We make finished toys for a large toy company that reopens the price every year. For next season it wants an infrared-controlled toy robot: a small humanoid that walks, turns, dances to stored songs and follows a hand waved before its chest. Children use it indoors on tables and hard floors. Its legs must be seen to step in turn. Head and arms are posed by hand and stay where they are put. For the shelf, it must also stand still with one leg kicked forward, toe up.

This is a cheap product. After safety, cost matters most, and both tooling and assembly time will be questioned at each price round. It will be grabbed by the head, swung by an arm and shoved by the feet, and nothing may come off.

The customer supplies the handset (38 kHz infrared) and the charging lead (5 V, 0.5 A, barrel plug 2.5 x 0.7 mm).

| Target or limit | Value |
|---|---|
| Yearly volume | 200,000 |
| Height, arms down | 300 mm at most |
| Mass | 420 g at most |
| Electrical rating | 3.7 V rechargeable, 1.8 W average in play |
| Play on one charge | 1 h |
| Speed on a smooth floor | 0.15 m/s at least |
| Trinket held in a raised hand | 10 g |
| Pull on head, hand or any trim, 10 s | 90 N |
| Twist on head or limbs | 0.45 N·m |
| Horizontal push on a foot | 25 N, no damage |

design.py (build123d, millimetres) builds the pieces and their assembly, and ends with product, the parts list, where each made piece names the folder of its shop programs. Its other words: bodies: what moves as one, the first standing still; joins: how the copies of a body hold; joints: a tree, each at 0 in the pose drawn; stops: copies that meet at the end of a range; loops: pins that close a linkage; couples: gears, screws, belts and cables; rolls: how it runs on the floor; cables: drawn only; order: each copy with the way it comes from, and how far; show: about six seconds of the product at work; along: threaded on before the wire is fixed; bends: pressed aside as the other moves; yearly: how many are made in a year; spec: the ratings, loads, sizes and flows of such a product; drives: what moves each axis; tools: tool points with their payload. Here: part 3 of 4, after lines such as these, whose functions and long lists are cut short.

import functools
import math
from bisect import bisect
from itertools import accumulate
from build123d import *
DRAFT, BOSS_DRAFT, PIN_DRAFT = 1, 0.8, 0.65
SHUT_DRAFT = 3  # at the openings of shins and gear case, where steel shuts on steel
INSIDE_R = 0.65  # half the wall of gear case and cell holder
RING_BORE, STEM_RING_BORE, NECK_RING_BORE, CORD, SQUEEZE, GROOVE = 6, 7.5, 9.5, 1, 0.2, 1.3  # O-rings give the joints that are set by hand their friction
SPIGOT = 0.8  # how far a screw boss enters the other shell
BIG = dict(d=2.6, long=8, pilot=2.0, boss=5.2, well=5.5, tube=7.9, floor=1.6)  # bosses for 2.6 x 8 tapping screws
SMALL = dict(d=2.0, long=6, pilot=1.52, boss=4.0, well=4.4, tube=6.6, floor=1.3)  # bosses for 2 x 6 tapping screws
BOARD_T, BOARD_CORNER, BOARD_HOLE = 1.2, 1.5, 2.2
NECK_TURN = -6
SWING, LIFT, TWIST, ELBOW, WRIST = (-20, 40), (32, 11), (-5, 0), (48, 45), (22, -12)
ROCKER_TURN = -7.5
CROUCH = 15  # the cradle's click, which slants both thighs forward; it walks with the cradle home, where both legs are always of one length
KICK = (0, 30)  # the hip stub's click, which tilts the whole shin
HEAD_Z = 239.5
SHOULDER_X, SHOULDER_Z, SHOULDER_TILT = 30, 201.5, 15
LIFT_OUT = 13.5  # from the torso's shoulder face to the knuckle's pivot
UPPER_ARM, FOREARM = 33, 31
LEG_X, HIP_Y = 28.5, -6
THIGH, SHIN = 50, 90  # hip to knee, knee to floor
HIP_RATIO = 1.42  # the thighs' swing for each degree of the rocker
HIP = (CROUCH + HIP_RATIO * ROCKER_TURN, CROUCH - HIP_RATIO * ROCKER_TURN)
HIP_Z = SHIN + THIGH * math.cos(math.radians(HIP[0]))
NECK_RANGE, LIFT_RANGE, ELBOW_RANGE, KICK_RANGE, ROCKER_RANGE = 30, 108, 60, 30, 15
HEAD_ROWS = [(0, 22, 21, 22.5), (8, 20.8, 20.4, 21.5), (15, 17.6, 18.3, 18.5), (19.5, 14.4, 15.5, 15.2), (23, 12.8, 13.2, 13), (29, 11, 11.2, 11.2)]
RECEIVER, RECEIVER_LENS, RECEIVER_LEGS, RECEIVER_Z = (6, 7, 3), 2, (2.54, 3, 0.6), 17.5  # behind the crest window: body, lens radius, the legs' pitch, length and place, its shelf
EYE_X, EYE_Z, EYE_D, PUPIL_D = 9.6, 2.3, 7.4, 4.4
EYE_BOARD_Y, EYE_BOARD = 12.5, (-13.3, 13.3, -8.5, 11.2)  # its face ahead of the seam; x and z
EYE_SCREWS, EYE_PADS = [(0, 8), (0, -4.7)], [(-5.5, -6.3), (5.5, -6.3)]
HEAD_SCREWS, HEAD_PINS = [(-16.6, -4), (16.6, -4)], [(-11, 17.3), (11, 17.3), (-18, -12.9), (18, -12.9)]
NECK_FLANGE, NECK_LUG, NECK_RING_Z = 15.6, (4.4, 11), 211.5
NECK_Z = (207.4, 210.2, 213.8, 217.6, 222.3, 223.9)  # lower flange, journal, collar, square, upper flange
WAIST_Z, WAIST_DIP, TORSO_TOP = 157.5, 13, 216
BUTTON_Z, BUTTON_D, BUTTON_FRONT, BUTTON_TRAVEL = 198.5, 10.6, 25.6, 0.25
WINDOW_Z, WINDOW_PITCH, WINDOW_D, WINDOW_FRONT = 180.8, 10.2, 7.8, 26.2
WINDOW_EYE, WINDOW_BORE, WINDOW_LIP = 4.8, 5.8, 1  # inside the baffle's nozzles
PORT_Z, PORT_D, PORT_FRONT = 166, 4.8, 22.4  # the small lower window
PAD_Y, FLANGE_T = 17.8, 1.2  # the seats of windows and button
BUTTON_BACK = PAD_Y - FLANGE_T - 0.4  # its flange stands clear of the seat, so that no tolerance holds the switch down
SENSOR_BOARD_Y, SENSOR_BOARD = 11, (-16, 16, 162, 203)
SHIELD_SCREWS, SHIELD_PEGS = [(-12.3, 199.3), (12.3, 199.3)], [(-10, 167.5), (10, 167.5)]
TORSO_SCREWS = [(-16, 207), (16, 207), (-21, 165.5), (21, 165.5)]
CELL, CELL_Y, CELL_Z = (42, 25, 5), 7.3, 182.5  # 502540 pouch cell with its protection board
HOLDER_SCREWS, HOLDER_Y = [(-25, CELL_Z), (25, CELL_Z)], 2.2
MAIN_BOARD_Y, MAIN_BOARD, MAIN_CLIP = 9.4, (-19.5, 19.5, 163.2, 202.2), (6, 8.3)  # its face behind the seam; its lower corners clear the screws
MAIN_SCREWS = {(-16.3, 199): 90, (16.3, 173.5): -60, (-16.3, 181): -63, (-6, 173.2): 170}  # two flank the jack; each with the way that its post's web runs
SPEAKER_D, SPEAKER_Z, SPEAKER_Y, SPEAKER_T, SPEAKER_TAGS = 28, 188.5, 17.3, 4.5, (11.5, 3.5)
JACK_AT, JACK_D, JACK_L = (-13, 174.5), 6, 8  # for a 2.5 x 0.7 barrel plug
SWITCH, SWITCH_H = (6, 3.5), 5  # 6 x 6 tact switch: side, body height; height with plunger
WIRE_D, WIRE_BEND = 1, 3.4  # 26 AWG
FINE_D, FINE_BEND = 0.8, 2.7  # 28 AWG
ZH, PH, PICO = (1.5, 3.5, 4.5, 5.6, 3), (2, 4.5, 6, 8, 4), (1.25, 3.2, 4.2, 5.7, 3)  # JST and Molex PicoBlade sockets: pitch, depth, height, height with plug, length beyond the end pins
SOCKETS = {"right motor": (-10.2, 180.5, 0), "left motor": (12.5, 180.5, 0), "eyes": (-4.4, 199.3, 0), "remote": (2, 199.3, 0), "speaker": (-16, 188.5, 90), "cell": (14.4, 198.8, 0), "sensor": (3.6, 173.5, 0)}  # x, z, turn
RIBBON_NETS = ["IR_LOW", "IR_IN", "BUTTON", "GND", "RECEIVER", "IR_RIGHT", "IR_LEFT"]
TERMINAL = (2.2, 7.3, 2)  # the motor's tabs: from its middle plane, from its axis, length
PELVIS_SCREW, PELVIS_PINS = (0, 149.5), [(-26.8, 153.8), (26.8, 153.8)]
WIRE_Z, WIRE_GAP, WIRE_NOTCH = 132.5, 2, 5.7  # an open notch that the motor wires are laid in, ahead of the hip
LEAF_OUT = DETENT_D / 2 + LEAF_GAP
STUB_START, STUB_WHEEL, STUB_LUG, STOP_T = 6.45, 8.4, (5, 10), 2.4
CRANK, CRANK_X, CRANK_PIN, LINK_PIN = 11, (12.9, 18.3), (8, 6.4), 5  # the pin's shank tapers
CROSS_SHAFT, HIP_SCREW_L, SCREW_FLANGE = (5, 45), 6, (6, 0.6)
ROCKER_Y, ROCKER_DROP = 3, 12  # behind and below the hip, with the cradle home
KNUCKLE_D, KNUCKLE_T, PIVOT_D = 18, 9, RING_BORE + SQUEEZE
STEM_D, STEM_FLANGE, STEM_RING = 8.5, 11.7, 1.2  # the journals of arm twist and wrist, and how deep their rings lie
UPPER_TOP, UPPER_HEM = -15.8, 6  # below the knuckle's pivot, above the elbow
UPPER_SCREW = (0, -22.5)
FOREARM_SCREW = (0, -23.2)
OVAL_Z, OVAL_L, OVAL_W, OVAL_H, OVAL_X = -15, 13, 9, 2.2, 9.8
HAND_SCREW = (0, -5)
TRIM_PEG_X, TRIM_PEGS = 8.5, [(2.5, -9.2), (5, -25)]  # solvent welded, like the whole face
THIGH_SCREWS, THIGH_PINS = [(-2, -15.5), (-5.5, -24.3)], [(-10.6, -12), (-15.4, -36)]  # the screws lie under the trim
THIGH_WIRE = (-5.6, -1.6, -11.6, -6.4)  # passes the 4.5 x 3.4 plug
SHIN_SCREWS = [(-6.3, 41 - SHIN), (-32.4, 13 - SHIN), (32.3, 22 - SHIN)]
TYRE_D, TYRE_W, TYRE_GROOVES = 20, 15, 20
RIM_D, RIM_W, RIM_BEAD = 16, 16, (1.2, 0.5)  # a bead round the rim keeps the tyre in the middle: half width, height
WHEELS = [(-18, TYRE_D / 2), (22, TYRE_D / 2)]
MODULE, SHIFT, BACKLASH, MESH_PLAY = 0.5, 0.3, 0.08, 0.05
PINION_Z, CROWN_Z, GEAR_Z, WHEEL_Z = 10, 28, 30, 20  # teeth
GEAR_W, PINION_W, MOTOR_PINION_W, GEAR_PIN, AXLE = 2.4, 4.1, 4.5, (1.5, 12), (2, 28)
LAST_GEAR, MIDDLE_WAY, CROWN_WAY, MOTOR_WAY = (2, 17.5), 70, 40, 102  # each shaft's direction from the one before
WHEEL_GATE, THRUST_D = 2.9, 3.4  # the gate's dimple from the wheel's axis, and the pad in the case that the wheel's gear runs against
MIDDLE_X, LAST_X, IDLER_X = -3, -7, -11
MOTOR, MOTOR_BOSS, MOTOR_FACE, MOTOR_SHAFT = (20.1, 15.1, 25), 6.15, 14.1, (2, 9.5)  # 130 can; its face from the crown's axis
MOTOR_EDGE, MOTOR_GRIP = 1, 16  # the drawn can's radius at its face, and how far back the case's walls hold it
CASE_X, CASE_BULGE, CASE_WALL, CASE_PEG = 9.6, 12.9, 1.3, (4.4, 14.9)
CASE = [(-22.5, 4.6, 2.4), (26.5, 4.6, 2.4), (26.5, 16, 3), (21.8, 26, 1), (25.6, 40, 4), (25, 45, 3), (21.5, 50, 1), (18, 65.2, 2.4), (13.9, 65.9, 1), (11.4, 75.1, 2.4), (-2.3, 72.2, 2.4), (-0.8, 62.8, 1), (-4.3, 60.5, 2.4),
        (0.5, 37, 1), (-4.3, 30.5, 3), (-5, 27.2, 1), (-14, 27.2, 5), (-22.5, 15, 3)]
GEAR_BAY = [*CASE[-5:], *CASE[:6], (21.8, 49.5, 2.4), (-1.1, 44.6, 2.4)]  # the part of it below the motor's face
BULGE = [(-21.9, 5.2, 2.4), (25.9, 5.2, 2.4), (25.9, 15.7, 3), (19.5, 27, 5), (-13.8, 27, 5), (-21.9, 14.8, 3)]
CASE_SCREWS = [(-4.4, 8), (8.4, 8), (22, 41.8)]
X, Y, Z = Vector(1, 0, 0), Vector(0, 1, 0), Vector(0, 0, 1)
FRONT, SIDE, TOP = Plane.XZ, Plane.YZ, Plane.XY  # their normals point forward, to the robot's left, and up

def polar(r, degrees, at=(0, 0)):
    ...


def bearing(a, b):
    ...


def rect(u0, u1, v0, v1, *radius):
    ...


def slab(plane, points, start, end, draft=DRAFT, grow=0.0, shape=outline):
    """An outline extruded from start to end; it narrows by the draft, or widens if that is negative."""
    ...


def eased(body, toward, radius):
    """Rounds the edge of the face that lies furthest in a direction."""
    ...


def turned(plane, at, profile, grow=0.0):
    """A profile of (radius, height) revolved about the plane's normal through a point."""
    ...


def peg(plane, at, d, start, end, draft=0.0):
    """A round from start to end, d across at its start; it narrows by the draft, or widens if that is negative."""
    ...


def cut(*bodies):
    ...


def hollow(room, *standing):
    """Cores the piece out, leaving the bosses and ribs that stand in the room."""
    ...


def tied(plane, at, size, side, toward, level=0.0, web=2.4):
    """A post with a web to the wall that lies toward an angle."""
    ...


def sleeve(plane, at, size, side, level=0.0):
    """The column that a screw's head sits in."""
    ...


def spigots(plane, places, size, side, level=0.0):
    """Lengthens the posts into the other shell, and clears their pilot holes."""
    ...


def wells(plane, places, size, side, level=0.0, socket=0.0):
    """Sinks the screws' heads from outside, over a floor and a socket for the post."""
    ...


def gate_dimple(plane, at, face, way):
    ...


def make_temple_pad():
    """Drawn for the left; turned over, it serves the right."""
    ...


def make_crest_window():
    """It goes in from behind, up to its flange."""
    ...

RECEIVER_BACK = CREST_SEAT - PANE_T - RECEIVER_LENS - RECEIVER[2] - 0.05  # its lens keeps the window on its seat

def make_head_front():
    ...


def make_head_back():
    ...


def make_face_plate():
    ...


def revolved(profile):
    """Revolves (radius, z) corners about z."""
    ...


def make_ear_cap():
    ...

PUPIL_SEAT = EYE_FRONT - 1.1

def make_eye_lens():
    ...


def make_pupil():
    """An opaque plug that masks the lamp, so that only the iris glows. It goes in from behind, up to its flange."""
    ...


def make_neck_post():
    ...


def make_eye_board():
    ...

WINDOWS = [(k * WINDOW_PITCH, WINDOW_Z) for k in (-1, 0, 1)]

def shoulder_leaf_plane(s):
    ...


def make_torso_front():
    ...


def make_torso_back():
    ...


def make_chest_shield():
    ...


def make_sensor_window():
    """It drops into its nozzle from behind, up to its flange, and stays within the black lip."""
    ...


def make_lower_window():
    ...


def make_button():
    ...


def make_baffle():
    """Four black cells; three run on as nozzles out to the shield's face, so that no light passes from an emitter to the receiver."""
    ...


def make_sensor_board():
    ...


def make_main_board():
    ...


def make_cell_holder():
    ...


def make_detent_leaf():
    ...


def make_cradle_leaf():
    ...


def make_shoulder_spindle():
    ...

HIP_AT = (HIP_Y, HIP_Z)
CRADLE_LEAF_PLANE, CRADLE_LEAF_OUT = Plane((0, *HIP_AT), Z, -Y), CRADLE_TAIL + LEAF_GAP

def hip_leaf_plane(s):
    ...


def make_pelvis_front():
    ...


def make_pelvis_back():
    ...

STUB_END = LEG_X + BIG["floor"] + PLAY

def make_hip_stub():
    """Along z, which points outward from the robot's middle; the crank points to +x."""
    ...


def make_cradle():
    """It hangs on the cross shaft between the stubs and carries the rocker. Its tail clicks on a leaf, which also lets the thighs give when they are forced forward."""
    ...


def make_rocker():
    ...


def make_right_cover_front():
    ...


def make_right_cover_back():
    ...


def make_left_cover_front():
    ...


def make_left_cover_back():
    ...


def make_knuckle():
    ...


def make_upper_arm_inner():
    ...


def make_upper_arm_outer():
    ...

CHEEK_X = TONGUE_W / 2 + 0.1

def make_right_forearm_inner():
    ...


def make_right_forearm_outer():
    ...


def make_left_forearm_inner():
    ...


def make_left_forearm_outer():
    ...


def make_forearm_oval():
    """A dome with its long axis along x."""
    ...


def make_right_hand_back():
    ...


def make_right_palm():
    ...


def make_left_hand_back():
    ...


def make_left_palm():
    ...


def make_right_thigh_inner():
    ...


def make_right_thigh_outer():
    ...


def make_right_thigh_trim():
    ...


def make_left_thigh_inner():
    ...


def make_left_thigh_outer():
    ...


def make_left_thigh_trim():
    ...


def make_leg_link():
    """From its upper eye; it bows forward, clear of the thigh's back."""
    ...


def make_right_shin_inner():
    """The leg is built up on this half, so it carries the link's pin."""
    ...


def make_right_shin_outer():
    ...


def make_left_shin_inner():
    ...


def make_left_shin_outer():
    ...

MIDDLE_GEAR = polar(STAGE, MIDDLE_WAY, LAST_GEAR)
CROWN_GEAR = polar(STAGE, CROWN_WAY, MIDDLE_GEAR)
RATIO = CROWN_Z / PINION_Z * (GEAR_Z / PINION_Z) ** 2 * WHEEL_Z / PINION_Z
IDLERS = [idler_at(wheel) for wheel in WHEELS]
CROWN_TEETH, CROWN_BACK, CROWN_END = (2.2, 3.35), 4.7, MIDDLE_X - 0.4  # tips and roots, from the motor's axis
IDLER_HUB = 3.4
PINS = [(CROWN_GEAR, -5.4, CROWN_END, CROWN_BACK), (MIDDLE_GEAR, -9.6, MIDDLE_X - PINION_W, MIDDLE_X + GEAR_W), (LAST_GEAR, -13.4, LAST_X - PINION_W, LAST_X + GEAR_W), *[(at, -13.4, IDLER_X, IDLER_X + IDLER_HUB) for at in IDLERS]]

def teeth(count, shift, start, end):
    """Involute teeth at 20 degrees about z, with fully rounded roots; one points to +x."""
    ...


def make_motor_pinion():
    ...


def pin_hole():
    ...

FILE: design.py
def make_crown_gear():
    (tip, root), r = CROWN_TEETH, MODULE * CROWN_Z / 2
    tooth = slab(SIDE, [(-0.18, tip), (0.18, tip), (0.58, root + 0.1), (-0.58, root + 0.1)], r - 0.35, r + 0.75, 0)
    with BuildPart() as crown:
        teeth(PINION_Z, SHIFT, CROWN_END, root + 0.1)
        add(peg(TOP, (0, 0), 2 * r + 1.7, root, CROWN_BACK))
        add([tooth.rotate(Axis.Z, 360 * k / CROWN_Z) for k in range(CROWN_Z)])
        pin_hole()
    return crown.part


def make_compound_gear():
    with BuildPart() as gear:
        teeth(GEAR_Z, -SHIFT, 0, GEAR_W)
        teeth(PINION_Z, SHIFT, -PINION_W, 0)
        cut(turned(TOP, (0, 0), [(2.3, GEAR_W), (2.5, 1.3), (5.2, 1.3), (5.4, GEAR_W)]))
        pin_hole()
    return gear.part


def make_idler_gear():
    with BuildPart() as gear:
        teeth(GEAR_Z, -SHIFT, 0, GEAR_W)
        cut(turned(TOP, (0, 0), [(1.7, GEAR_W), (1.8, 1.3), (5.2, 1.3), (5.4, GEAR_W)]))
        add(peg(TOP, (0, 0), 3.7, 1, IDLER_HUB))
        pin_hole()
    return gear.part


def make_wheel():
    w, r, hub, (flank, bead) = RIM_W / 2, RIM_D / 2, AXLE[0] / 2 + 1.3, RIM_BEAD
    with BuildPart() as wheel:
        revolved([(0, -w), (r - 0.12, -w), (r, -flank), (r + bead, 0), (r, flank), (r - 0.1, w - 0.5), (r - 0.5, w), (r - 1.4, w), (r - 1.6, 1.4 - w), (hub + 0.2, 1.4 - w), (hub, w + 0.1), (0, w + 0.1)])
        teeth(WHEEL_Z, SHIFT, IDLER_X - 0.1, -w)
        Hole((AXLE[0] + 0.12) / 2)  # straight, so that the wheel does not rock
        gate_dimple(TOP, (WHEEL_GATE, 0), IDLER_X - 0.1, 1)
    return wheel.part


def make_tyre():
    w, r, bore, (flank, bead) = TYRE_W / 2, TYRE_D / 2, RIM_D / 2 - 0.3, RIM_BEAD
    groove = slab(TOP, [(r - 0.4, -0.25), (r + 0.4, -0.75), (r + 0.4, 0.75), (r - 0.4, 0.25)], -w - 1, w + 1, 0)
    with BuildPart() as tyre:
        revolved([(bore, -w), (r - 0.1, -w, 0.6), (r, 0), (r - 0.1, w, 0.6), (bore, w), (bore, flank), (bore + bead, 0), (bore, -flank)])
        cut(*[groove.rotate(Axis.Z, 360 * (k + 0.5) / TYRE_GROOVES) for k in range(TYRE_GROOVES)])
    return tyre.part


def along_motor(points):
    """From (across, along the motor's axis from its face) to the case's y and z."""
    return [(*polar(p[0], MOTOR_WAY - 90, polar(MOTOR_FACE + p[1], MOTOR_WAY, CROWN_GEAR)), *p[2:]) for p in points]


MOTOR_PLANE = Plane(SIDE.from_local_coords(along_motor([(0, 0)])[0]), X, SIDE.from_local_coords(polar(1, MOTOR_WAY)))


def case_openings(side, grow=0.0):
    """The ways for the wheels and for the motor's rear end. Each has its size at its far end, and widens toward the seam."""
    _, flats, long = MOTOR
    rooms = [(TYRE_D + 0.8, CASE_X - CASE_WALL)] + [(MODULE * WHEEL_Z + 2.3, CASE_BULGE - CASE_WALL)] * (side < 0)
    ways = [(rect(-14, 14, MOTOR_GRIP, long), flats / 2 + 0.03), (rect(-9, 9, long - 1, long + 6), 5.2)]
    wheels = [peg(SIDE, at, across + 2 * grow, side * (end + grow), -side, -SHUT_DRAFT) for across, end in rooms for at in WHEELS]
    return wheels + [slab(SIDE, along_motor(way), side * (end + grow), -side, -SHUT_DRAFT, grow) for way, end in ways]


def case_shell(side, *standing):
    (d, flats, long), inside = MOTOR, CASE_X - CASE_WALL
    body, room = eased(slab(SIDE, CASE, 0, side * CASE_X), X * side, INSIDE_R + CASE_WALL), eased(slab(SIDE, GEAR_BAY, -side, side * inside, grow=-CASE_WALL), X * side, INSIDE_R)
    if side < 0:
        caps = [peg(SIDE, at, 4.6, -inside, min(start - 1, 0.2 - CASE_BULGE), DRAFT) for at, start, *_ in PINS[1:]]
        body = body.fuse(eased(slab(SIDE, BULGE, -inside + 1, -CASE_BULGE), -X, INSIDE_R + CASE_WALL), *caps)
        room = room.fuse(eased(slab(SIDE, BULGE, -inside + 1, CASE_WALL - CASE_BULGE, grow=-1.25), -X, INSIDE_R))
    add(body)
    bosses = [peg(SIDE, at, 3.4, *((high + 0.15, inside + 0.5) if side > 0 else (low - 0.15, -20)), -DRAFT) for at, _, low, high in PINS]
    hollow(room, *standing, *bosses * (side < 0))
    if side > 0:
        add(bosses)
    cut(eased(slab(SIDE, along_motor(rect(-d / 2, d / 2, 0, long - 2, INSIDE_R + 0.1)), side * (flats / 2 + 0.03), -side, -BOSS_DRAFT), X * side, INSIDE_R))
    cut(peg(MOTOR_PLANE, (0, 0), MOTOR_BOSS + 0.1, -2, 1))
    for opening in case_openings(side):
        cut(opening)
    add([peg(SIDE, at, *((CASE_PEG[0] + 1.8, CASE_BULGE, inside) if side > 0 else (THRUST_D, IDLER_X - 0.3, -12)), -DRAFT) for at in WHEELS])
    add([turned(SIDE, at, [(0, side * 12), (CASE_PEG[0] / 2 + 0.03, side * 12), (CASE_PEG[0] / 2, side * (CASE_PEG[1] - 0.4)), (CASE_PEG[0] / 2 - 0.3, side * CASE_PEG[1]), (0, side * CASE_PEG[1])]) for at in WHEELS])
    shafts = [(at, AXLE, -AXLE[1] / 2) for at in WHEELS] + [(at, GEAR_PIN, start) for at, start, *_ in PINS]
    cut(*[peg(SIDE, at, d + 0.02, *(start - 0.05, start + long + 0.05)[::-side], -PIN_DRAFT) for at, (d, long), start in shafts])


def make_gear_case():
    with BuildPart() as case:
        case_shell(-1, *[tied(SIDE, at, SMALL, -1, toward) for at, toward in zip(CASE_SCREWS, (-90, -90, 0))])
        spigots(SIDE, CASE_SCREWS, SMALL, -1)
    return case.part


def make_gear_case_lid():
    with BuildPart() as lid:
        case_shell(1, *[sleeve(SIDE, at, SMALL, 1) for at in CASE_SCREWS])
        wells(SIDE, CASE_SCREWS, SMALL, 1)
    return lid.part


# ======================================================================== Bought parts

UP = (Align.CENTER, Align.CENTER, Align.MIN)


def tapping_screw(d, long):
    head, rim, high = {2: (3.8, 0.96, 1.66), 2.6: (4.9, 1.25, 2.16)}[d]
    with BuildPart() as screw:
        revolved([(0, -long), (0.1 * d, -long), (d / 2, 0.8 * d - long), (d / 2, 0), (head / 2, 0), (head / 2, rim), (0.34 * head, high), (0, high)])
        with BuildSketch(Plane.XY.offset(high)):
            Rectangle(d, d / 4)
            Rectangle(d / 4, d)
        extrude(amount=-0.4 * d, mode=Mode.SUBTRACT)
    return screw.part


def dowel(d, long):
    with BuildPart() as pin:
        Cylinder(d / 2, long, align=UP)
        chamfer(pin.edges().filter_by(GeomType.CIRCLE), d / 10)
    return pin.part


def o_ring(bore):
    with BuildPart() as cord:
        Torus((bore + CORD) / 2, CORD / 2)
    return cord.part

def make_hip_screw():
    """The flange takes the place of a loose washer."""
    (flange, thick), d = SCREW_FLANGE, BIG["d"]
    with BuildPart() as screw:
        add(tapping_screw(d, HIP_SCREW_L))
        Cylinder(flange / 2, thick, align=UP)
    return screw.part


def make_remote_receiver():
    """From the foot of its back; the lens looks along z."""
    (wide, high, thick), (pitch, long, out) = RECEIVER, RECEIVER_LEGS
    with BuildPart() as receiver:
        Box(wide, high, thick, align=(Align.CENTER, Align.MIN, Align.MIN))
        with Locations((0, high - RECEIVER_LENS - 0.1, thick)):
            Sphere(RECEIVER_LENS)
        with Locations([(k * pitch, 0, out) for k in (-1, 0, 1)]):
            Box(0.5, long, 0.4, align=(Align.CENTER, Align.MAX, Align.CENTER))
    return receiver.part


def make_motor():
    """The shaft points to -z; the flats face x."""
    (d, flats, long), (apart, out, tab) = MOTOR, TERMINAL
    with BuildPart() as motor:
        Cylinder(d / 2, long, align=UP)
        Box(flats, d, 2 * long, mode=Mode.INTERSECT)
        fillet(motor.edges().group_by(Axis.Z)[0], MOTOR_EDGE)
        revolved([(0, -1.6), (MOTOR_BOSS / 2, -1.6), (MOTOR_BOSS / 2, 0), (5, 0), (5, long + 2), (0, long + 2)])
        with Locations([(s * apart, -out, long) for s in (-1, 1)]):
            Box(1.5, 0.4, tab, align=UP)
        cut(peg(TOP, (0, 0), MOTOR_SHAFT[0] + 0.05, -2, long))
    return motor.part


def make_motor_rotor():
    with BuildPart() as rotor:
        revolved([(0, -MOTOR_SHAFT[1]), (MOTOR_SHAFT[0] / 2 - 0.2, -MOTOR_SHAFT[1]), (MOTOR_SHAFT[0] / 2, 0.2 - MOTOR_SHAFT[1]), (MOTOR_SHAFT[0] / 2, MOTOR[2] - 0.1), (0, MOTOR[2] - 0.1)])
    return rotor.part


def make_cell():
    with BuildPart() as cell:
        Box(*CELL, align=UP)
        fillet(cell.edges().filter_by(Axis.X), 1.2)
    return cell.part


def make_cell_pad():
    with BuildPart() as pad:
        Box(28, 14, SENSOR_BOARD_Y - BOARD_T - CELL_Y, align=UP)
    return pad.part


def make_speaker():
    """From its front face; the solder tags lie toward -x."""
    r = SPEAKER_D / 2
    with BuildPart() as speaker:
        revolved([(0, 1.4), (6, 1.4), (r - 1.6, 0), (r, 0), (r, 1.8), (7, 2.8), (7, SPEAKER_T), (0, SPEAKER_T)])
        with Locations((-SPEAKER_TAGS[0] + 1, 0, 1.8)):
            Box(2, 5, SPEAKER_TAGS[1] - 1.3, align=UP)
    return speaker.part


def make_speaker_pad():
    with BuildPart() as pad:
        Cylinder(6, SPEAKER_Y - SPEAKER_T - MAIN_BOARD_Y - BOARD_T, align=UP)
    return pad.part


def make_switch():
    side, high = SWITCH
    with BuildPart() as switch:
        Box(side, side, high, align=UP)
        cut(peg(TOP, (0, 0), 3.6, 1, high))
    return switch.part


def make_switch_plunger():
    with BuildPart() as plunger:
        add(peg(TOP, (0, 0), 3.5, 1 + BUTTON_TRAVEL, SWITCH_H))
    return plunger.part


def make_charging_jack():
    with BuildPart() as jack:
        revolved([(0, 0), (JACK_D / 2, 0), (JACK_D / 2, JACK_L), (1.6, JACK_L), (1.35, JACK_L - 0.3), (1.35, 1.5), (0.35, 1.5), (0.35, JACK_L - 1), (0, JACK_L - 1)])
    return jack.part


def connector(series, ways):
    """An upright socket with its keyed plug."""
    pitch, deep, high, mated, ends = series
    with BuildPart() as pair:
        Box((ways - 1) * pitch + ends, deep, high, align=UP)
        Box((ways + 0.6) * pitch, deep - 1, mated, align=UP)
        with Locations((0, deep / 2 - 0.5)):
            Box(pitch / 2, 1, mated, align=UP)
    return pair.part


# ======================================================================== Placing

SIDES = (("right", -1), ("left", 1))
HEAD = Pos(0, 0, HEAD_Z) * Rot(0, 0, NECK_TURN)
HOME, AXIAL = Location(), SIDE.location  # the second lays a gear's z along x
CRADLE = Pos(0, *HIP_AT) * Rot(-CROUCH, 0, 0)
ROCKER = CRADLE * Pos(0, ROCKER_Y, -ROCKER_DROP) * Rot(0, 0, ROCKER_TURN)
FACING, REVERSED = FRONT.location, Rot(180, 0, 0)


def frames(k):
    """Where each link of one side stands."""
    s = SIDES[k][1]
    f = {"cover": Pos(s * SHOULDER_X, 0, SHOULDER_Z) * Rot(0, -s * SHOULDER_TILT, 0) * Rot(-SWING[k], 0, 0)}
    f["knuckle"] = f["cover"] * Pos(s * LIFT_OUT, 0, 0) * Rot(0, -s * LIFT[k], 0)
    f["arm"] = f["knuckle"] * Rot(0, 0, s * TWIST[k])
    f["upper arm"] = f["arm"] * Rot(0, 0, 180 * k)
    f["forearm"] = f["arm"] * Pos(0, 0, -UPPER_ARM) * Rot(-ELBOW[k], 0, 0)
    f["hand"] = f["forearm"] * Pos(0, 0, -FOREARM) * Rot(0, 0, s * WRIST[k])
    f["out"] = Plane((0, 0, 0), Y, X * s).location
    f["stub"] = Pos(0, HIP_Y, HIP_Z) * Rot(-KICK[k], 0, 0) * f["out"]
    f["thigh"] = Pos(s * LEG_X, HIP_Y, HIP_Z) * Rot(-HIP[k], 0, 0)
    f["link"] = Pos((f["stub"] * Pos(CRANK, 0, LEG_X)).position) * Rot(-HIP[k], 0, 0)
    f["shin"] = Pos((f["thigh"] * Pos(0, 0, -THIGH)).position) * Rot(-KICK[k], 0, 0)
    f["case"] = f["shin"] * Pos(0, 0, -SHIN)
    f["motor"] = f["case"] * MOTOR_PLANE.location
    return f


PLACE = RIGHT, LEFT = frames(0), frames(1)


def meshed(at, turn, count, other, other_count):
    """The turn of a gear at other that puts a gap opposite the first gear's tooth."""
    way = bearing(at, other)
    return way + 180 + 180 / other_count - (turn - way) * count / other_count


CROWN_TURN = MOTOR_WAY + 180 / CROWN_Z
MIDDLE_TURN = meshed(CROWN_GEAR, CROWN_TURN, PINION_Z, MIDDLE_GEAR, GEAR_Z)
LAST_TURN = meshed(MIDDLE_GEAR, MIDDLE_TURN, PINION_Z, LAST_GEAR, GEAR_Z)
IDLER_TURNS = [meshed(LAST_GEAR, LAST_TURN, PINION_Z, at, GEAR_Z) for at in IDLERS]
WHEEL_TURNS = [meshed(at, turn, GEAR_Z, wheel, WHEEL_Z) for at, turn, wheel in zip(IDLERS, IDLER_TURNS, WHEELS)]


def in_case(f, at, x=0.0, turn=0.0):
    return f["case"] * AXIAL * Pos(*at, x) * Rot(0, 0, turn)


def forward(y, at=(0, 0), turn=0.0):
    """Facing forward, y ahead of the seam."""
    return FACING * Pos(*at, y) * Rot(0, 0, turn)


def middle(edge):
    return (edge[0] + edge[1]) / 2, (edge[2] + edge[3]) / 2


def sunk(frame, plane, places, size, side, level=0.0):
    """Screws on the floors of their wells."""
    return [frame * plane.location * Pos(*at, side * (level + SPIGOT + size["floor"])) * (HOME if side > 0 else REVERSED) for at in places]


def seats():
    """Where the screws stand: by size, then by what they close."""
    big = {"torso": sunk(HOME, FRONT, TORSO_SCREWS, BIG, -1), "head": sunk(HEAD, FRONT, HEAD_SCREWS, BIG, -1), "pelvis": sunk(HOME, FRONT, [PELVIS_SCREW], BIG, -1)}
    long = {"eye board": [HEAD * forward(EYE_BOARD_Y - BOARD_T, at) * REVERSED for at in EYE_SCREWS], "sensor board": [forward(SENSOR_BOARD_Y - BOARD_T, at) * REVERSED for at in SHIELD_SCREWS]}
    small = {"main board": [forward(-MAIN_BOARD_Y, at) for at in MAIN_SCREWS], "holder": [forward(HOLDER_Y - SMALL["floor"], at) * REVERSED for at in HOLDER_SCREWS]}
    for (name, s), f in zip(SIDES, PLACE):
        big[f"{name} cover"] = sunk(f["cover"], FRONT, [(s * LIFT_OUT, 0)], BIG, -1, KNUCKLE_T / 2 + 0.1)
        small[f"{name} upper arm"] = sunk(f["arm"], SIDE, [UPPER_SCREW], SMALL, -s)
        small[f"{name} forearm"] = sunk(f["forearm"], SIDE, [FOREARM_SCREW], SMALL, -s) + sunk(f["forearm"], SIDE, [(0, 0)], SMALL, -s, CHEEK_X)
        small[f"{name} hand"] = sunk(f["hand"], SIDE, [HAND_SCREW], SMALL, -s)
        small[f"{name} thigh"] = sunk(f["thigh"], SIDE, THIGH_SCREWS, SMALL, s)
        small[f"{name} shin"] = sunk(f["shin"], SIDE, [*SHIN_SCREWS, (0, 0)], SMALL, -s)
        small[f"{name} case"] = sunk(f["case"], SIDE, CASE_SCREWS, SMALL, 1)
    return {kind: [(tag, place) for tag, places in tags.items() for place in places] for kind, tags in (("Shell screw", big), ("Board screw", long), ("Small screw", small))}


SEATS = seats()
PIVOT_RINGS = [*[("knuckle", forward(s * (KNUCKLE_T / 2 + 0.1 - GROOVE / 2))) for s in (1, -1)], ("forearm", AXIAL)]  # two for the lift, one for the elbow
STEM_RINGS = [("knuckle", Pos(0, 0, UPPER_TOP - STEM_RING)), ("hand", Pos(0, 0, STEM_RING))]  # twist, wrist
SOCKET = {name: forward(-MAIN_BOARD_Y, (x, z), turn) for name, (x, z, turn) in SOCKETS.items()}
LEADS = ("right motor", "left motor")

if __name__ == "__main__":
    ear_cap, eye_lens, pupil, sensor_window, leaf = make_ear_cap(), make_eye_lens(), make_pupil(), make_sensor_window(), make_detent_leaf()
    spindle, knuckle, arm_inner, arm_outer, forearm_oval = make_shoulder_spindle(), make_knuckle(), make_upper_arm_inner(), make_upper_arm_outer(), make_forearm_oval()
    stub, link, case, lid, motor, rotor, pinion = make_hip_stub(), make_leg_link(), make_gear_case(), make_gear_case_lid(), make_motor(), make_motor_rotor(), make_motor_pinion()
    crown, compound, idler, wheel, tyre = make_crown_gear(), make_compound_gear(), make_idler_gear(), make_wheel(), make_tyre()
    temple_pad, gear_pin, axle, hip_screw, lead_connector = make_temple_pad(), dowel(*GEAR_PIN), dowel(*AXLE), make_hip_screw(), connector(ZH, 2)
    pivot_ring, stem_ring = o_ring(RING_BORE), o_ring(STEM_RING_BORE)
    shell_screw, board_screw, small_screw = tapping_screw(BIG["d"], BIG["long"]), tapping_screw(SMALL["d"], BIG["long"]), tapping_screw(SMALL["d"], SMALL["long"])
    assembly = Compound(children=[
        HOME * make_torso_front(),  # Torso front-1
        HOME * make_torso_back(),  # Torso back-1
        HOME * make_chest_shield(),  # Chest shield-1
        *[forward(WINDOW_FRONT - WINDOW_LIP, at) * sensor_window for at in WINDOWS],  # Sensor window
        forward(PAD_Y - FLANGE_T, (0, PORT_Z)) * make_lower_window(),  # Lower window-1
        forward(BUTTON_BACK, (0, BUTTON_Z)) * make_button(),  # Button-1
        HOME * make_baffle(),  # Baffle-1
        forward(SENSOR_BOARD_Y - BOARD_T, middle(SENSOR_BOARD)) * make_sensor_board(),  # Sensor board-1
        forward(SENSOR_BOARD_Y, (0, BUTTON_Z)) * make_switch(),  # Switch-1
        forward(SENSOR_BOARD_Y, (0, BUTTON_Z)) * make_switch_plunger(),  # Switch plunger-1
        HOME * make_cell_holder(),  # Cell holder-1
        forward(CELL_Y - CELL[2], (0, CELL_Z)) * make_cell(),  # Cell-1
        forward(CELL_Y, (0, CELL_Z)) * make_cell_pad(),  # Cell pad-1
        forward(-MAIN_BOARD_Y - BOARD_T, middle(MAIN_BOARD)) * make_main_board(),  # Main board-1
        *[SOCKET[name] * lead_connector for name in LEADS],  # Lead connector
        SOCKET["eyes"] * connector(PICO, 2),  # Eye connector-1
        SOCKET["speaker"] * connector(PICO, 3),  # Speaker connector-1
        SOCKET["cell"] * connector(PH, 3),  # Cell connector-1
        SOCKET["remote"] * connector(ZH, 3),  # Remote connector-1
        SOCKET["sensor"] * connector(ZH, len(RIBBON_NETS)),  # Ribbon connector-1
        forward(-MAIN_BOARD_Y - BOARD_T, JACK_AT) * REVERSED * make_charging_jack(),  # Charging jack-1
        forward(-SPEAKER_Y, (0, SPEAKER_Z)) * make_speaker(),  # Speaker-1
        forward(SPEAKER_T - SPEAKER_Y, (0, SPEAKER_Z)) * make_speaker_pad(),  # Speaker pad-1
        *[seat(s).offset(-LEAF_OUT).location * leaf for seat in (shoulder_leaf_plane, hip_leaf_plane) for s in (-1, 1)],  # Detent leaf
        Rot(0, 0, NECK_TURN) * make_neck_post(),  # Neck post-1
        Pos(0, 0, NECK_RING_Z) * o_ring(NECK_RING_BORE),  # Neck ring-1
        HEAD * make_head_front(),  # Head front-1
        HEAD * make_head_back(),  # Head back-1
        HEAD * make_face_plate(),  # Face plate-1
        *[HEAD * Rot(0, turn, 0) * temple_pad for turn in (180, 0)],  # Temple pad
        HEAD * make_crest_window(),  # Crest window-1
        HEAD * forward(RECEIVER_BACK, (0, RECEIVER_Z)) * make_remote_receiver(),  # Remote receiver-1
        *[HEAD * f["out"] * ear_cap for f in PLACE],  # Ear cap
        *[HEAD * forward(EYE_BOARD_Y, (s * EYE_X, EYE_Z)) * eye_lens for s in (-1, 1)],  # Eye lens
        *[HEAD * forward(PUPIL_SEAT, (s * EYE_X, EYE_Z)) * pupil for s in (-1, 1)],  # Pupil
        HEAD * forward(EYE_BOARD_Y - BOARD_T, middle(EYE_BOARD)) * make_eye_board(),  # Eye board-1
        *[f["cover"] * f["out"] * spindle for f in PLACE],  # Shoulder spindle
        RIGHT["cover"] * make_right_cover_front(),  # Right cover front-1
        RIGHT["cover"] * make_right_cover_back(),  # Right cover back-1
        LEFT["cover"] * make_left_cover_front(),  # Left cover front-1
        LEFT["cover"] * make_left_cover_back(),  # Left cover back-1
        *[f["knuckle"] * knuckle for f in PLACE],  # Knuckle
        *[f[body] * place * pivot_ring for f in PLACE for body, place in PIVOT_RINGS],  # Pivot ring
        *[f[body] * place * stem_ring for f in PLACE for body, place in STEM_RINGS],  # Stem ring
        *[f["upper arm"] * arm_inner for f in PLACE],  # Upper arm inner
        *[f["upper arm"] * arm_outer for f in PLACE],  # Upper arm outer
        RIGHT["forearm"] * make_right_forearm_inner(),  # Right forearm inner-1
        RIGHT["forearm"] * make_right_forearm_outer(),  # Right forearm outer-1
        LEFT["forearm"] * make_left_forearm_inner(),  # Left forearm inner-1
        LEFT["forearm"] * make_left_forearm_outer(),  # Left forearm outer-1
        *[f["forearm"] * f["out"] * Pos(0, s * OVAL_Z, OVAL_X) * Rot(0, 0, 90) * forearm_oval for (_, s), f in zip(SIDES, PLACE)],  # Forearm oval
        RIGHT["hand"] * make_right_hand_back(),  # Right hand back-1
        RIGHT["hand"] * make_right_palm(),  # Right palm-1
        LEFT["hand"] * make_left_hand_back(),  # Left hand back-1
        LEFT["hand"] * make_left_palm(),  # Left palm-1
        HOME * make_pelvis_front(),  # Pelvis front-1
        HOME * make_pelvis_back(),  # Pelvis back-1
        *[f["stub"] * stub for f in PLACE],  # Hip stub
        CRADLE * AXIAL * Pos(0, 0, -CROSS_SHAFT[1] / 2) * dowel(*CROSS_SHAFT),  # Cross shaft-1
        *[f["stub"] * Pos(0, 0, STUB_END) * hip_screw for f in PLACE],  # Hip screw
        CRADLE * make_cradle(),  # Cradle-1
        CRADLE_LEAF_PLANE.offset(-CRADLE_LEAF_OUT).location * make_cradle_leaf(),  # Cradle leaf-1
        ROCKER * make_rocker(),  # Rocker-1
        RIGHT["thigh"] * make_right_thigh_inner(),  # Right thigh inner-1
        RIGHT["thigh"] * make_right_thigh_outer(),  # Right thigh outer-1
        RIGHT["thigh"] * make_right_thigh_trim(),  # Right thigh trim-1
        LEFT["thigh"] * make_left_thigh_inner(),  # Left thigh inner-1
        LEFT["thigh"] * make_left_thigh_outer(),  # Left thigh outer-1
        LEFT["thigh"] * make_left_thigh_trim(),  # Left thigh trim-1
        *[f["link"] * link for f in PLACE],  # Leg link
        RIGHT["shin"] * make_right_shin_inner(),  # Right shin inner-1
        RIGHT["shin"] * make_right_shin_outer(),  # Right shin outer-1
        LEFT["shin"] * make_left_shin_inner(),  # Left shin inner-1
        LEFT["shin"] * make_left_shin_outer(),  # Left shin outer-1
        *[f["case"] * case for f in PLACE],  # Gear case
        *[f["case"] * lid for f in PLACE],  # Gear case lid
        *[f["motor"] * motor for f in PLACE],  # Motor
        *[f["motor"] * rotor for f in PLACE],  # Motor rotor
        *[f["motor"] * Pos(0, 0, MOTOR_PINION_W - MOTOR_SHAFT[1]) * REVERSED * pinion for f in PLACE],  # Motor pinion
        *[in_case(f, CROWN_GEAR, 0, CROWN_TURN) * crown for f in PLACE],  # Crown gear
        *[in_case(f, *gear) * compound for f in PLACE for gear in ((MIDDLE_GEAR, MIDDLE_X, MIDDLE_TURN), (LAST_GEAR, LAST_X, LAST_TURN))],  # Compound gear
        *[in_case(f, at, IDLER_X, turn) * idler for f in PLACE for at, turn in zip(IDLERS, IDLER_TURNS)],  # Idler gear
        *[in_case(f, at, 0, turn) * wheel for f in PLACE for at, turn in zip(WHEELS, WHEEL_TURNS)],  # Wheel
        *[in_case(f, at) * tyre for f in PLACE for at in WHEELS],  # Tyre
        *[in_case(f, at, start) * gear_pin for f in PLACE for at, start, *_ in PINS],  # Gear pin
        *[in_case(f, at, -AXLE[1] / 2) * axle for f in PLACE for at in WHEELS],  # Axle
        *[place * shell_screw for _, place in SEATS["Shell screw"]],  # Shell screw
        *[place * board_screw for _, place in SEATS["Board screw"]],  # Board screw
        *[place * small_screw for _, place in SEATS["Small screw"]],  # Small screw
    ])


# ======================================================================== The product

WHITE, BLUE, BLACK, NATURAL = "white plastic", "#2a35a0 plastic", "black plastic", "#f2f1ea plastic"
ABS, POM = "ABS", "acetal (POM)"
PAIRS = [f"{side} {piece}" for side in ("Right", "Left") for piece in ("forearm inner", "forearm outer", "hand back", "palm", "thigh inner", "thigh outer", "shin inner", "shin outer")]
MADE = [
    (ABS, WHITE, ["Torso front", "Torso back", "Chest shield", "Button", "Head front", "Head back", "Face plate", "Upper arm inner", "Upper arm outer", "Pelvis front", "Pelvis back", *PAIRS]),
    (ABS, BLUE, ["Ear cap", "Temple pad", "Forearm oval", *[f"{side} {piece}" for side in ("Right", "Left") for piece in ("cover front", "cover back", "thigh trim")]]),
    (ABS, BLACK, ["Pupil", "Baffle", "Cell holder", "Gear case", "Gear case lid"]),
    ("PC", "#140d10 plastic", ["Sensor window", "Lower window", "Crest window"]),  # passes infrared
    ("PC", "#2b9be8 plastic", ["Eye lens"]),  # translucent
    (POM, NATURAL, ["Hip stub", "Shoulder spindle", "Detent leaf", "Cradle", "Cradle leaf", "Rocker", "Motor pinion", "Crown gear", "Compound gear", "Idler gear"]),
    (POM, WHITE, ["Neck post", "Knuckle"]),  # ABS would yield under the pull on head and hands
    (POM, BLACK, ["Leg link", "Wheel"]),
    ("TPE", "black rubber", ["Tyre"]),
    ("FR4", "green plastic", ["Main board", "Sensor board", "Eye board"]),
]
MOTOR_NAME, SWITCH_NAME = "brushed DC motor, 130 size, 3.7 V 1.1 W 10500 rpm, with knurled shaft and 100 nF suppressor", "tact switch 6 x 6 x 5, 12 V 50 mA"
pieces = {name: {"folder": name.lower().replace(" ", "_"), "material": material, "finish": finish} for material, finish, names in MADE for name in names}
pieces["Detent leaf"]["flexible"] = pieces["Cradle leaf"]["flexible"] = True
pieces |= {
    "Shell screw": {"bought": "TAPPING 2.6x8"},
    "Board screw": {"bought": "TAPPING 2x8"},
    "Small screw": {"bought": "TAPPING 2x6"},
    "Hip screw": {"bought": "tapping screw 2.6 x 6, pan head with 6 mm flange", "material": "steel", "finish": "zinc steel", "grams": 0.6,
                  "threads": [{"male": True, "d": BIG["d"], "pitch": -1.17, "from": [0, 0, 0], "to": [0, 0, -HIP_SCREW_L]}]},
    **{f"{name} ring": {"bought": f"ORING {bore}x{CORD}", "material": "rubber EPDM"} for name, bore in (("Pivot", RING_BORE), ("Stem", STEM_RING_BORE), ("Neck", NECK_RING_BORE))},
    "Gear pin": {"bought": "ISO2338 1.5x12"},
    "Axle": {"bought": "ISO2338 2x28"},
    "Cross shaft": {"bought": "ISO2338 5x45"},
    "Motor": {"bought": MOTOR_NAME, "material": "steel", "finish": "zinc steel", "grams": 16},
    "Motor rotor": {"bought": MOTOR_NAME, "material": "steel", "finish": "steel", "grams": 1},
    "Cell": {"bought": "lithium polymer cell 502540, 3.7 V 500 mAh, with protection board and 10k thermistor", "material": "aluminium", "finish": "aluminium", "grams": 10},
    "Cell pad": {"bought": "self-adhesive foam pad 28 x 14 x 3.5", "material": "foam", "finish": "dark grey foam", "grams": 0.1},
    "Speaker": {"bought": "loudspeaker 28 mm, 8 ohm 0.5 W", "material": "steel", "finish": "zinc steel", "grams": 5},
    "Speaker pad": {"bought": "self-adhesive foam dot 12 x 3", "material": "foam", "finish": "dark grey foam", "grams": 0.05},
    "Switch": {"bought": SWITCH_NAME, "material": "PA6", "finish": BLACK, "grams": 0.2},
    "Switch plunger": {"bought": SWITCH_NAME, "material": "PA6", "finish": BLACK, "grams": 0.05},
    "Charging jack": {"bought": "upright DC jack for a 2.5 x 0.7 plug, 5 V 0.5 A", "material": "PA6", "finish": BLACK, "grams": 0.5},
    "Lead connector": {"bought": "JST ZH socket and plug, 2 ways, 1 A", "material": "PA6", "finish": NATURAL, "grams": 0.15},
    "Eye connector": {"bought": "Molex PicoBlade socket and plug, 2 ways, 1 A", "material": "PA6", "finish": NATURAL, "grams": 0.15},
    "Speaker connector": {"bought": "Molex PicoBlade socket and plug, 3 ways, 1 A", "material": "PA6", "finish": NATURAL, "grams": 0.2},  # its middle way is empty
    "Ribbon connector": {"bought": "JST ZH socket and plug, 7 ways, 1 A", "material": "PA6", "finish": NATURAL, "grams": 0.4},
    "Remote connector": {"bought": "JST ZH socket and plug, 3 ways, 1 A", "material": "PA6", "finish": NATURAL, "grams": 0.2},
    "Cell connector": {"bought": "JST PH socket and plug, 3 ways, 2 A", "material": "PA6", "finish": NATURAL, "grams": 0.4},
    "Remote receiver": {"bought": "infrared receiver module, 38 kHz, 2.5 to 5.5 V 0.5 mA, three legs", "material": "PA6", "finish": BLACK, "grams": 0.4},
}


def spot(frame, *local):
    return [round(v, 3) for v in (frame * Pos(*local)).position]


def way(frame, local):
    return [round(v, 5) for v in ((frame * Pos(local)).position - frame.position).normalized()]


def copies(name, count, k=0):
    """The copies of a piece that one side takes."""
    return [f"{name}-{k * count + i + 1}" for i in range(count)]


def screws(tag):
    return [f"{kind}-{i + 1}" for kind, places in SEATS.items() for i, (of, _) in enumerate(places) if of == tag]


def hinge(name, on, moves, frame, axis, span=None, drawn=0.0, **more):
    return {"name": name, "type": "hinge", "on": on, "moves": moves, "at": spot(frame, 0, 0, 0), "axis": way(frame, axis), **({"range": [round(a - drawn, 2) for a in span]} if span else {}), **more}


def put(names, frame=None, direction=None, travel=30):
    return {"put": [names] if isinstance(names, str) else names, **({"from": way(frame, direction), "travel": travel} if direction else {})}


def stretched(name):
    """An O-ring is opened over the flange, and snaps into its groove."""
    return {"put": [name], "in_place": "opened"}


def group(name, *steps):
    return {"group": name, "steps": list(steps)}


def on(body, frame, *points):
    """A wire's points on one body, each (place, direction)."""
    return [[body, spot(frame, *at), way(frame, Vector(to))] for at, to in points]


def wire(colour, d, *stretches):
    return {"d": d, "finish": f"{colour} plastic", "through": [point for stretch in stretches for point in stretch]}


PLUG_Y, PICO_Y = MAIN_BOARD_Y - ZH[3], MAIN_BOARD_Y - PICO[3]  # where the wires leave the plugs
PLUGS = [*copies("Lead connector", len(LEADS)), *[f"{lead} connector-1" for lead in ("Eye", "Speaker", "Cell", "Remote", "Ribbon")]]  # only the two motors' are alike


bodies = {
    "torso": ["Torso back-1"],
    "button": ["Button-1", "Switch plunger-1"],
    "head": ["Neck post-1", "Neck ring-1", "Head front-1", "Head back-1", "Face plate-1", "Eye board-1", "Crest window-1", "Remote receiver-1", *copies("Temple pad", 2), *copies("Ear cap", 2), *copies("Eye lens", 2), *copies("Pupil", 2), *screws("head"), *screws("eye board")],
    "cradle": ["Cradle-1", "Cross shaft-1"],
    "rocker": ["Rocker-1"],
}
joins = [
    ["Chest shield-1", "Torso front-1", "glue"], ["Neck ring-1", "Neck post-1", "press"], ["Cell pad-1", "Cell-1", "glue"], ["Speaker pad-1", "Speaker-1", "glue"], ["Switch-1", "Sensor board-1", "solder"],
    *[[name, "Main board-1", "solder"] for name in (*PLUGS, "Charging jack-1")],
    ["Cross shaft-1", "Cradle-1", "press"], ["Remote receiver-1", "Head front-1", "glue"], *[[name, "Baffle-1", "glue"] for name in copies("Sensor window", 3)],
    *[[f"Pupil-{n}", f"Eye lens-{n}", "glue"] for n in (1, 2)], *[[name, "Head front-1", "glue"] for name in (*copies("Temple pad", 2), "Crest window-1")],  # solvent on ABS, acrylic on PC
]
PULL, WRENCH = 90, 0.45  # N and N m, the abuse that a toy must bear without shedding a part
SHOVE = 25  # N, a child's push on a foot
STRIDE = -2 * ROCKER_TURN
STEP = 4 * polar(THIGH, -HIP_RATIO * ROCKER_TURN)[1]  # how far that takes one foot past the other
UNKICKED = {"right kick": -KICK[0], "left kick": -KICK[1]}
LEVEL = {**UNKICKED, "cradle": -CROUCH}  # all clicked home: both soles level, and on one floor
joints = [
    hinge("neck", "torso", "head", HEAD, Z, (-NECK_RANGE, NECK_RANGE), NECK_TURN, holds_by=["Neck ring-1", "Torso back-1"]),
    hinge("cradle", "torso", "cradle", CRADLE, -X, (0, CROUCH), CROUCH, after=UNKICKED, holds_by=["Cradle leaf-1", "Cradle-1"], lifted=True),
    hinge("rocker", "cradle", "rocker", ROCKER, Z, (-ROCKER_RANGE, ROCKER_RANGE), ROCKER_TURN, after=LEVEL, holds_by="load"),  # free: the driven feet move it, and their gearing holds it
    {"name": "button", "type": "slide", "on": "torso", "moves": "button", "at": [0, -BUTTON_FRONT, BUTTON_Z], "axis": [0, 1, 0], "range": [0, BUTTON_TRAVEL]},
]
stops = [{"joint": joint, "at": round(s * span - drawn, 2), "between": pair} for s in (-1, 1) for joint, span, drawn, pair in (
    ("neck", NECK_RANGE, NECK_TURN, ["Neck post-1", "Torso back-1"]), ("rocker", ROCKER_RANGE, ROCKER_TURN, ["Rocker-1", "Pelvis back-1"]))]
stops += [{"joint": "cradle", "at": at, "between": ["Cradle-1", "Pelvis back-1"]} for at in (-CROUCH, 0)]
grasp = RIGHT["hand"] * Pos(0, 0, -8)
loads = [
    *[{"on": "Head back-1", "newtons": PULL, "way": [0, 0, up], "at": [0, 0, HEAD_Z + HEAD_ROWS[0][1]]} for up in (-1, 1)],
    {"on": "Right hand back-1", "newtons": PULL, "way": way(HOME, grasp.position - RIGHT["knuckle"].position), "at": spot(grasp, 0, 0, 0)},  # the friction joints give, so a pull runs through the shoulder
    {"on": "Right hand back-1", "newtons": round(1000 * WRENCH / (UPPER_ARM + FOREARM)), "way": way(grasp, X), "at": spot(grasp, 0, 0, 0)},
    *[{"joint": joint, "newton_metres": WRENCH} for joint in ("neck", "right kick")],
    {"on": "Right thigh trim-1", "newtons": PULL, "way": [-1, 0, 0], "at": spot(RIGHT["thigh"], -15, *TRIM_PEGS[1])},
    *[{"on": "Right shin outer-1", "newtons": SHOVE, "way": push, "at": spot(RIGHT["case"], -20, 0, 10)} for push in ([0, 1, 0], [-1, 0, 0])],
]
loops, couples, drives, bends, cables, order = [], [], [], [["Cradle leaf-1", "Cradle-1"]], [], []

for k, ((side, s), f) in enumerate(zip(SIDES, PLACE)):
    n, inward, spread = k + 1, X * -s, {f"{side} lift": 60 - LIFT[k]}  # an arm turns all round once it is lifted clear
    own = lambda piece: f"{side.title()} {piece}-1"
    middle_gear, last_gear = copies("Compound gear", 2, k)
    (lift_ring, rear_ring, elbow_ring), (twist_ring, wrist_ring) = copies("Pivot ring", 3, k), copies("Stem ring", 2, k)
    idlers, wheels, tyres, ends = copies("Idler gear", 2, k), copies("Wheel", 2, k), copies("Tyre", 2, k), ("front", "rear")
    bodies |= {f"{side} {name}": parts for name, parts in {
        "cover": [f"Shoulder spindle-{n}", own("cover front"), own("cover back"), lift_ring, rear_ring, *screws(f"{side} cover")],
        "knuckle": [f"Knuckle-{n}", twist_ring],
        "upper arm": [f"Upper arm inner-{n}", f"Upper arm outer-{n}", elbow_ring, *screws(f"{side} upper arm")],
        "forearm": [own("forearm inner"), own("forearm outer"), f"Forearm oval-{n}", *screws(f"{side} forearm")],
        "hand": [own("hand back"), own("palm"), wrist_ring, *screws(f"{side} hand")],
        "stub": [f"Hip stub-{n}", f"Hip screw-{n}"],
        "thigh": [own("thigh inner"), own("thigh outer"), own("thigh trim"), *screws(f"{side} thigh")],
        "link": [f"Leg link-{n}"],
        "shin": [own("shin inner"), own("shin outer"), f"Gear case-{n}", f"Gear case lid-{n}", f"Motor-{n}", *copies("Gear pin", 5, k), *copies("Axle", 2, k), *screws(f"{side} shin"), *screws(f"{side} case")],
        "rotor": [f"Motor rotor-{n}", f"Motor pinion-{n}"],
        "crown": [f"Crown gear-{n}"],
        "middle gear": [middle_gear],
        "last gear": [last_gear],
        **{f"{end} idler": [gear] for end, gear in zip(ends, idlers)},
        **{f"{end} wheel": [hub, tread] for end, hub, tread in zip(ends, wheels, tyres)},
    }.items()}
    joins += [[f"Forearm oval-{n}", own("forearm outer"), "glue"], [own("thigh trim"), own("thigh outer"), "glue"], [f"Motor pinion-{n}", f"Motor rotor-{n}", "press"], *[[tread, hub, "press"] for tread, hub in zip(tyres, wheels)]]
    joins += [[lift_ring, own("cover front"), "press"], [rear_ring, own("cover front"), "press"], [twist_ring, f"Knuckle-{n}", "press"]]  # tyres and rings are stretched on

    # Arms, cradle and kick are set by hand; hip, knee and link follow the rocker. Legs and gears run in silicone grease, the O-rings dry.
    turns = {"crown": CROWN_GEAR, "middle gear": MIDDLE_GEAR, "last gear": LAST_GEAR, "front idler": IDLERS[0], "rear idler": IDLERS[1], "front wheel": WHEELS[0], "rear wheel": WHEELS[1]}
    joints += [
        hinge(f"{side} swing", "torso", f"{side} cover", f["cover"], -X, holds_by=[f"Detent leaf-{n}", f"Shoulder spindle-{n}"], after=spread),
        hinge(f"{side} lift", f"{side} cover", f"{side} knuckle", f["knuckle"], Y * -s, (0, LIFT_RANGE), LIFT[k], holds_by=[lift_ring, f"Knuckle-{n}"]),
        hinge(f"{side} twist", f"{side} knuckle", f"{side} upper arm", f["arm"] * Pos(0, 0, UPPER_TOP), Z * s, holds_by=[twist_ring, f"Upper arm outer-{n}"], after=spread),
        hinge(f"{side} elbow", f"{side} upper arm", f"{side} forearm", f["forearm"], -X, (0, ELBOW_RANGE), ELBOW[k], holds_by=[elbow_ring, own("forearm outer")]),
        hinge(f"{side} wrist", f"{side} forearm", f"{side} hand", f["hand"], Z * s, holds_by=[wrist_ring, own("forearm outer")]),
        hinge(f"{side} kick", "torso", f"{side} stub", Pos(s * STUB_WHEEL, HIP_Y, HIP_Z), -X, (0, KICK_RANGE), KICK[k], holds_by=[f"Detent leaf-{n + 2}", f"Hip stub-{n}"], lifted=True,
              after={"cradle": 0, **({"right kick": 0} if k else {"left kick": -KICK[1], "rocker": STRIDE})}),
        hinge(f"{side} hip", "cradle", f"{side} thigh", f["thigh"], -X),
        hinge(f"{side} knee", f"{side} thigh", f"{side} shin", f["shin"], X),
        hinge(f"{side} link", f"{side} stub", f"{side} link", f["link"], -X),
        hinge(f"{side} rotor", f"{side} shin", f"{side} rotor", f["motor"], Z),
        *[hinge(f"{side} {name}", f"{side} shin", f"{side} {name}", in_case(f, at), Z) for name, at in turns.items()],
    ]
    loops.append({"between": [f"{side} link", f"{side} shin"], "at": spot(f["shin"], 0, CRANK, 0), "axis": [1, 0, 0]})
    couples.append({"follows": f"{side} hip", "drive": "rocker", "ratio": -s * HIP_RATIO, "between": [own("thigh inner"), "Rocker-1"]})
    couples += [{"follows": f"{side} {follows}", "drive": f"{side} {drive}", "ratio": -driving / driven, "between": between} for follows, drive, driving, driven, between in (
        ("front idler", "front wheel", WHEEL_Z, GEAR_Z, [idlers[0], wheels[0]]),
        ("last gear", "front idler", GEAR_Z, PINION_Z, [last_gear, idlers[0]]),
        ("rear idler", "last gear", PINION_Z, GEAR_Z, [idlers[1], last_gear]),
        ("rear wheel", "rear idler", GEAR_Z, WHEEL_Z, [wheels[1], idlers[1]]),
        ("middle gear", "last gear", GEAR_Z, PINION_Z, [middle_gear, last_gear]),
        ("crown", "middle gear", GEAR_Z, PINION_Z, [f"Crown gear-{n}", middle_gear]),
        ("rotor", "crown", CROWN_Z, PINION_Z, [f"Motor pinion-{n}", f"Crown gear-{n}"]),
    )]
    # 3 mN m per ampere over 0.1 A, through 50.4 to 1 at 55%: 0.3 A rated, and 0.47 A at the driver's limit. The rear wheel is geared to the front one.
    drives.append({"joint": f"{side} front wheel", "by": [f"Motor-{n}", f"Motor rotor-{n}"], "rated": 0.016, "peak": 0.03, "speed": round(10500 * 6 / RATIO)})
    stops += [{"joint": f"{side} kick", "at": at - KICK[k], "between": [f"Hip stub-{n}", "Pelvis front-1"]} for at in (0, KICK_RANGE)]
    loads.append({"joint": f"{side} front wheel", "newton_metres": 0.07})  # pushed along by hand
    bends += [[f"Detent leaf-{n}", f"Shoulder spindle-{n}"], [f"Detent leaf-{n + 2}", f"Hip stub-{n}"]]

    order += [
        *[group(f"{side} {end} wheel", put(hub), put(tread, HOME, X, 20)) for end, hub, tread in zip(ends, wheels, tyres)],
        group(f"{side} motor", put([f"Motor-{n}", f"Motor rotor-{n}"]), put(f"Motor pinion-{n}", f["motor"], -Z, 10)),
        group(f"{side} drive", put(f"Gear case-{n}"), *[put(names, HOME, X) for names in (
            copies("Gear pin", 5, k) + copies("Axle", 2, k), idlers, f"@{side} front wheel", f"@{side} rear wheel", last_gear, middle_gear, f"@{side} motor", f"Crown gear-{n}", f"Gear case lid-{n}", screws(f"{side} case"))]),
        group(f"{side} hip", put(own("thigh inner")), put(f"Hip stub-{n}", HOME, inward)),
        group(f"{side} leg", put(own("shin inner")), *[put(names, HOME, -inward, 45) for names in (  # the link drops over both its pins in the open
            f"@{side} drive", f"@{side} hip", f"Leg link-{n}", own("thigh outer"), screws(f"{side} thigh"), f"Hip screw-{n}", own("shin outer"), own("thigh trim"))], put(screws(f"{side} shin"), HOME, inward)),
        group(f"{side} hand", put(own("hand back")), put(own("palm"), f["hand"], inward), put(screws(f"{side} hand"), f["hand"], inward), stretched(wrist_ring)),
        group(f"{side} knuckle", put(f"Knuckle-{n}"), stretched(twist_ring)),
        group(f"{side} upper arm", put(f"Upper arm outer-{n}"), *[put(names, f["arm"], inward) for names in (f"@{side} knuckle", elbow_ring, f"Upper arm inner-{n}", screws(f"{side} upper arm"))]),
        group(f"{side} limb", put(own("forearm outer")), put(f"Forearm oval-{n}", f["forearm"], -inward, 10),
              *[put(names, f["forearm"], inward) for names in (f"@{side} upper arm", f"@{side} hand", own("forearm inner"), screws(f"{side} forearm"))]),
        group(f"{side} arm", put(own("cover front")), *[put(names, f["cover"], Y) for names in (f"Shoulder spindle-{n}", lift_ring, f"@{side} limb", rear_ring, own("cover back"), screws(f"{side} cover"))]),
    ]

    for pole, colour in ((-1, "red"), (1, "black")):
        (x, z, _), apart, (y0, y1, z0, z1) = SOCKETS[f"{side} motor"], pole * 0.55, THIGH_WIRE
        x, notch_y, hole = x + pole * ZH[0] / 2, HIP_Y - WIRE_NOTCH + 1.4 + apart, ((y0 + y1) / 2 + apart, (z0 + z1) / 2)
        cables.append(wire(
            colour, WIRE_D,
            on("torso", HOME, ((x, PLUG_Y, z), -Y), ((x, PLUG_Y - WIRE_BEND, z - WIRE_BEND), -Z), ((s * 7.5 + apart, -1.6, WAIST_Z), (-0.3 * s, -0.45, -1)), ((s * 4.8, notch_y - 1.8, HIP_Z), -Z),
               ((s * 4.8, notch_y - 1.2, WIRE_Z + WIRE_BEND), (0, 0.25, -1)), ((s * 8.8, notch_y, WIRE_Z - 0.2), (s, 0, 0)), ((s * 11, notch_y, WIRE_Z - 0.2), (s, 0, 0))),
            on(f"{side} thigh", f["thigh"], ((-s * 10.2, *hole), (s, -0.15, 0)), ((-s * 4.5, apart - 6.4, -14.5), (0.2 * s, -0.4, -1)), ((apart - s * 2.5, -10.2, -25), (0.1 * s, -0.2, -1)),
               ((apart, -9, 2 - THIGH), -Z), ((apart, -7, -7.5 - THIGH), (0, 0.4, -1))),
            on(f"{side} shin", f["motor"], ((pole * TERMINAL[0], -TERMINAL[1], MOTOR[2] + TERMINAL[2]), -Z)),
        ))

order += [
    group("legs", put("Cradle-1"), put("Cross shaft-1", HOME, X, 35), put("Rocker-1", ROCKER, -Z, 10), put("@right leg", HOME, -X), put("@left leg", HOME, X)),
    group("lower body", put("Pelvis back-1"), *[put(names, HOME, -Y, 45) for names in ("Cradle leaf-1", copies("Detent leaf", 2, 1), "@legs", "Pelvis front-1")], put(screws("pelvis"), HOME, Y)),  # the motor wires are laid in before the front goes on
    *[group(f"eye {n}", put(f"Eye lens-{n}"), put(f"Pupil-{n}", HEAD, Y, 12)) for n in (1, 2)],
    group("neck", put("Neck post-1"), stretched("Neck ring-1")),
    group("head", put("Head front-1"), put(["Face plate-1", *copies("Temple pad", 2)], HEAD, -Y),
          *[put(names, HEAD, Y) for names in ("Crest window-1", "Remote receiver-1", "@eye 1", "@eye 2", "Eye board-1", screws("eye board"), copies("Ear cap", 2), "@neck", "Head back-1", screws("head"))]),
    group("sensor board", put("Sensor board-1"), put(["Switch-1", "Switch plunger-1"], HOME, -Y, 10)),
    group("baffle", put("Baffle-1"), put(copies("Sensor window", 3), HOME, Y, 20)),
    group("cell", put("Cell holder-1"), put("Cell-1", HOME, -Y, 10), put("Cell pad-1", HOME, -Y, 10)),
    group("chest", put("Torso front-1"), put("Chest shield-1", HOME, -Y),
          *[put(names, HOME, Y) for names in (["Lower window-1", "Button-1"], "@baffle", "@sensor board", screws("sensor board"), "@cell", screws("holder"))]),
    group("main board", put("Main board-1"), put(PLUGS, HOME, -Y, 10), put("Charging jack-1", HOME, Y, 10)),
    put("Torso back-1"),
    *[put(names, HOME, -Y, 45) for names in ("Speaker-1", "Speaker pad-1", "@main board", screws("main board"), copies("Detent leaf", 2), "@lower body", "@right arm", "@left arm", "@head", "@chest")],
    put(screws("torso"), HOME, Y),
]


def up_the_neck(socket, y, apart, in_bore):
    x, z, _ = SOCKETS[socket]
    lean = (in_bore - x - apart) / 6
    return on("torso", HOME, ((x + apart, y, z), -Y), ((x + apart + 1.5 * lean, y - WIRE_BEND, z + WIRE_BEND), (lean, 0, 1)), ((in_bore, 0.2, NECK_Z[1]), Z)) + on("head", HEAD, ((in_bore, 0, NECK_Z[-1] - HEAD_Z), Z))


for pole, colour in ((-1, "red"), (1, "black")):
    (x, z, _), (pad_x, pad_z), apart, behind, bend = SOCKETS["speaker"], EYE_PADS[pole > 0], pole * PICO[0], SPEAKER_Y - SPEAKER_TAGS[1], WIRE_BEND
    cables.append(wire(colour, FINE_D, up_the_neck("eyes", PICO_Y, apart / 2, pole * 0.45 - 1.4), on("head", HEAD, ((pad_x, BOARD_T - EYE_BOARD_Y, pad_z), -Y))))
    cables.append(wire(colour, WIRE_D, on("torso", HOME, *[((u, v, z + apart), to) for u, v, to in (
        (x, PICO_Y, -Y), (x - bend, PICO_Y - bend, -X), (x - 2 * bend, PICO_Y, Y), (x - 2 * bend, behind - bend, Y), (x - bend, behind, X), (-SPEAKER_TAGS[0], behind, X))])))
for k, colour in ((-1, "red"), (0, "black"), (1, "yellow")):
    pitch, long, out = RECEIVER_LEGS
    cables.append(wire(colour, FINE_D, up_the_neck("remote", PLUG_Y, k * ZH[0], k * 0.9 + 0.9), on("head", HEAD, ((k * ZH[0], 6, 0), Z), ((k * pitch, -RECEIVER_BACK - out, RECEIVER_Z - long), Z))))
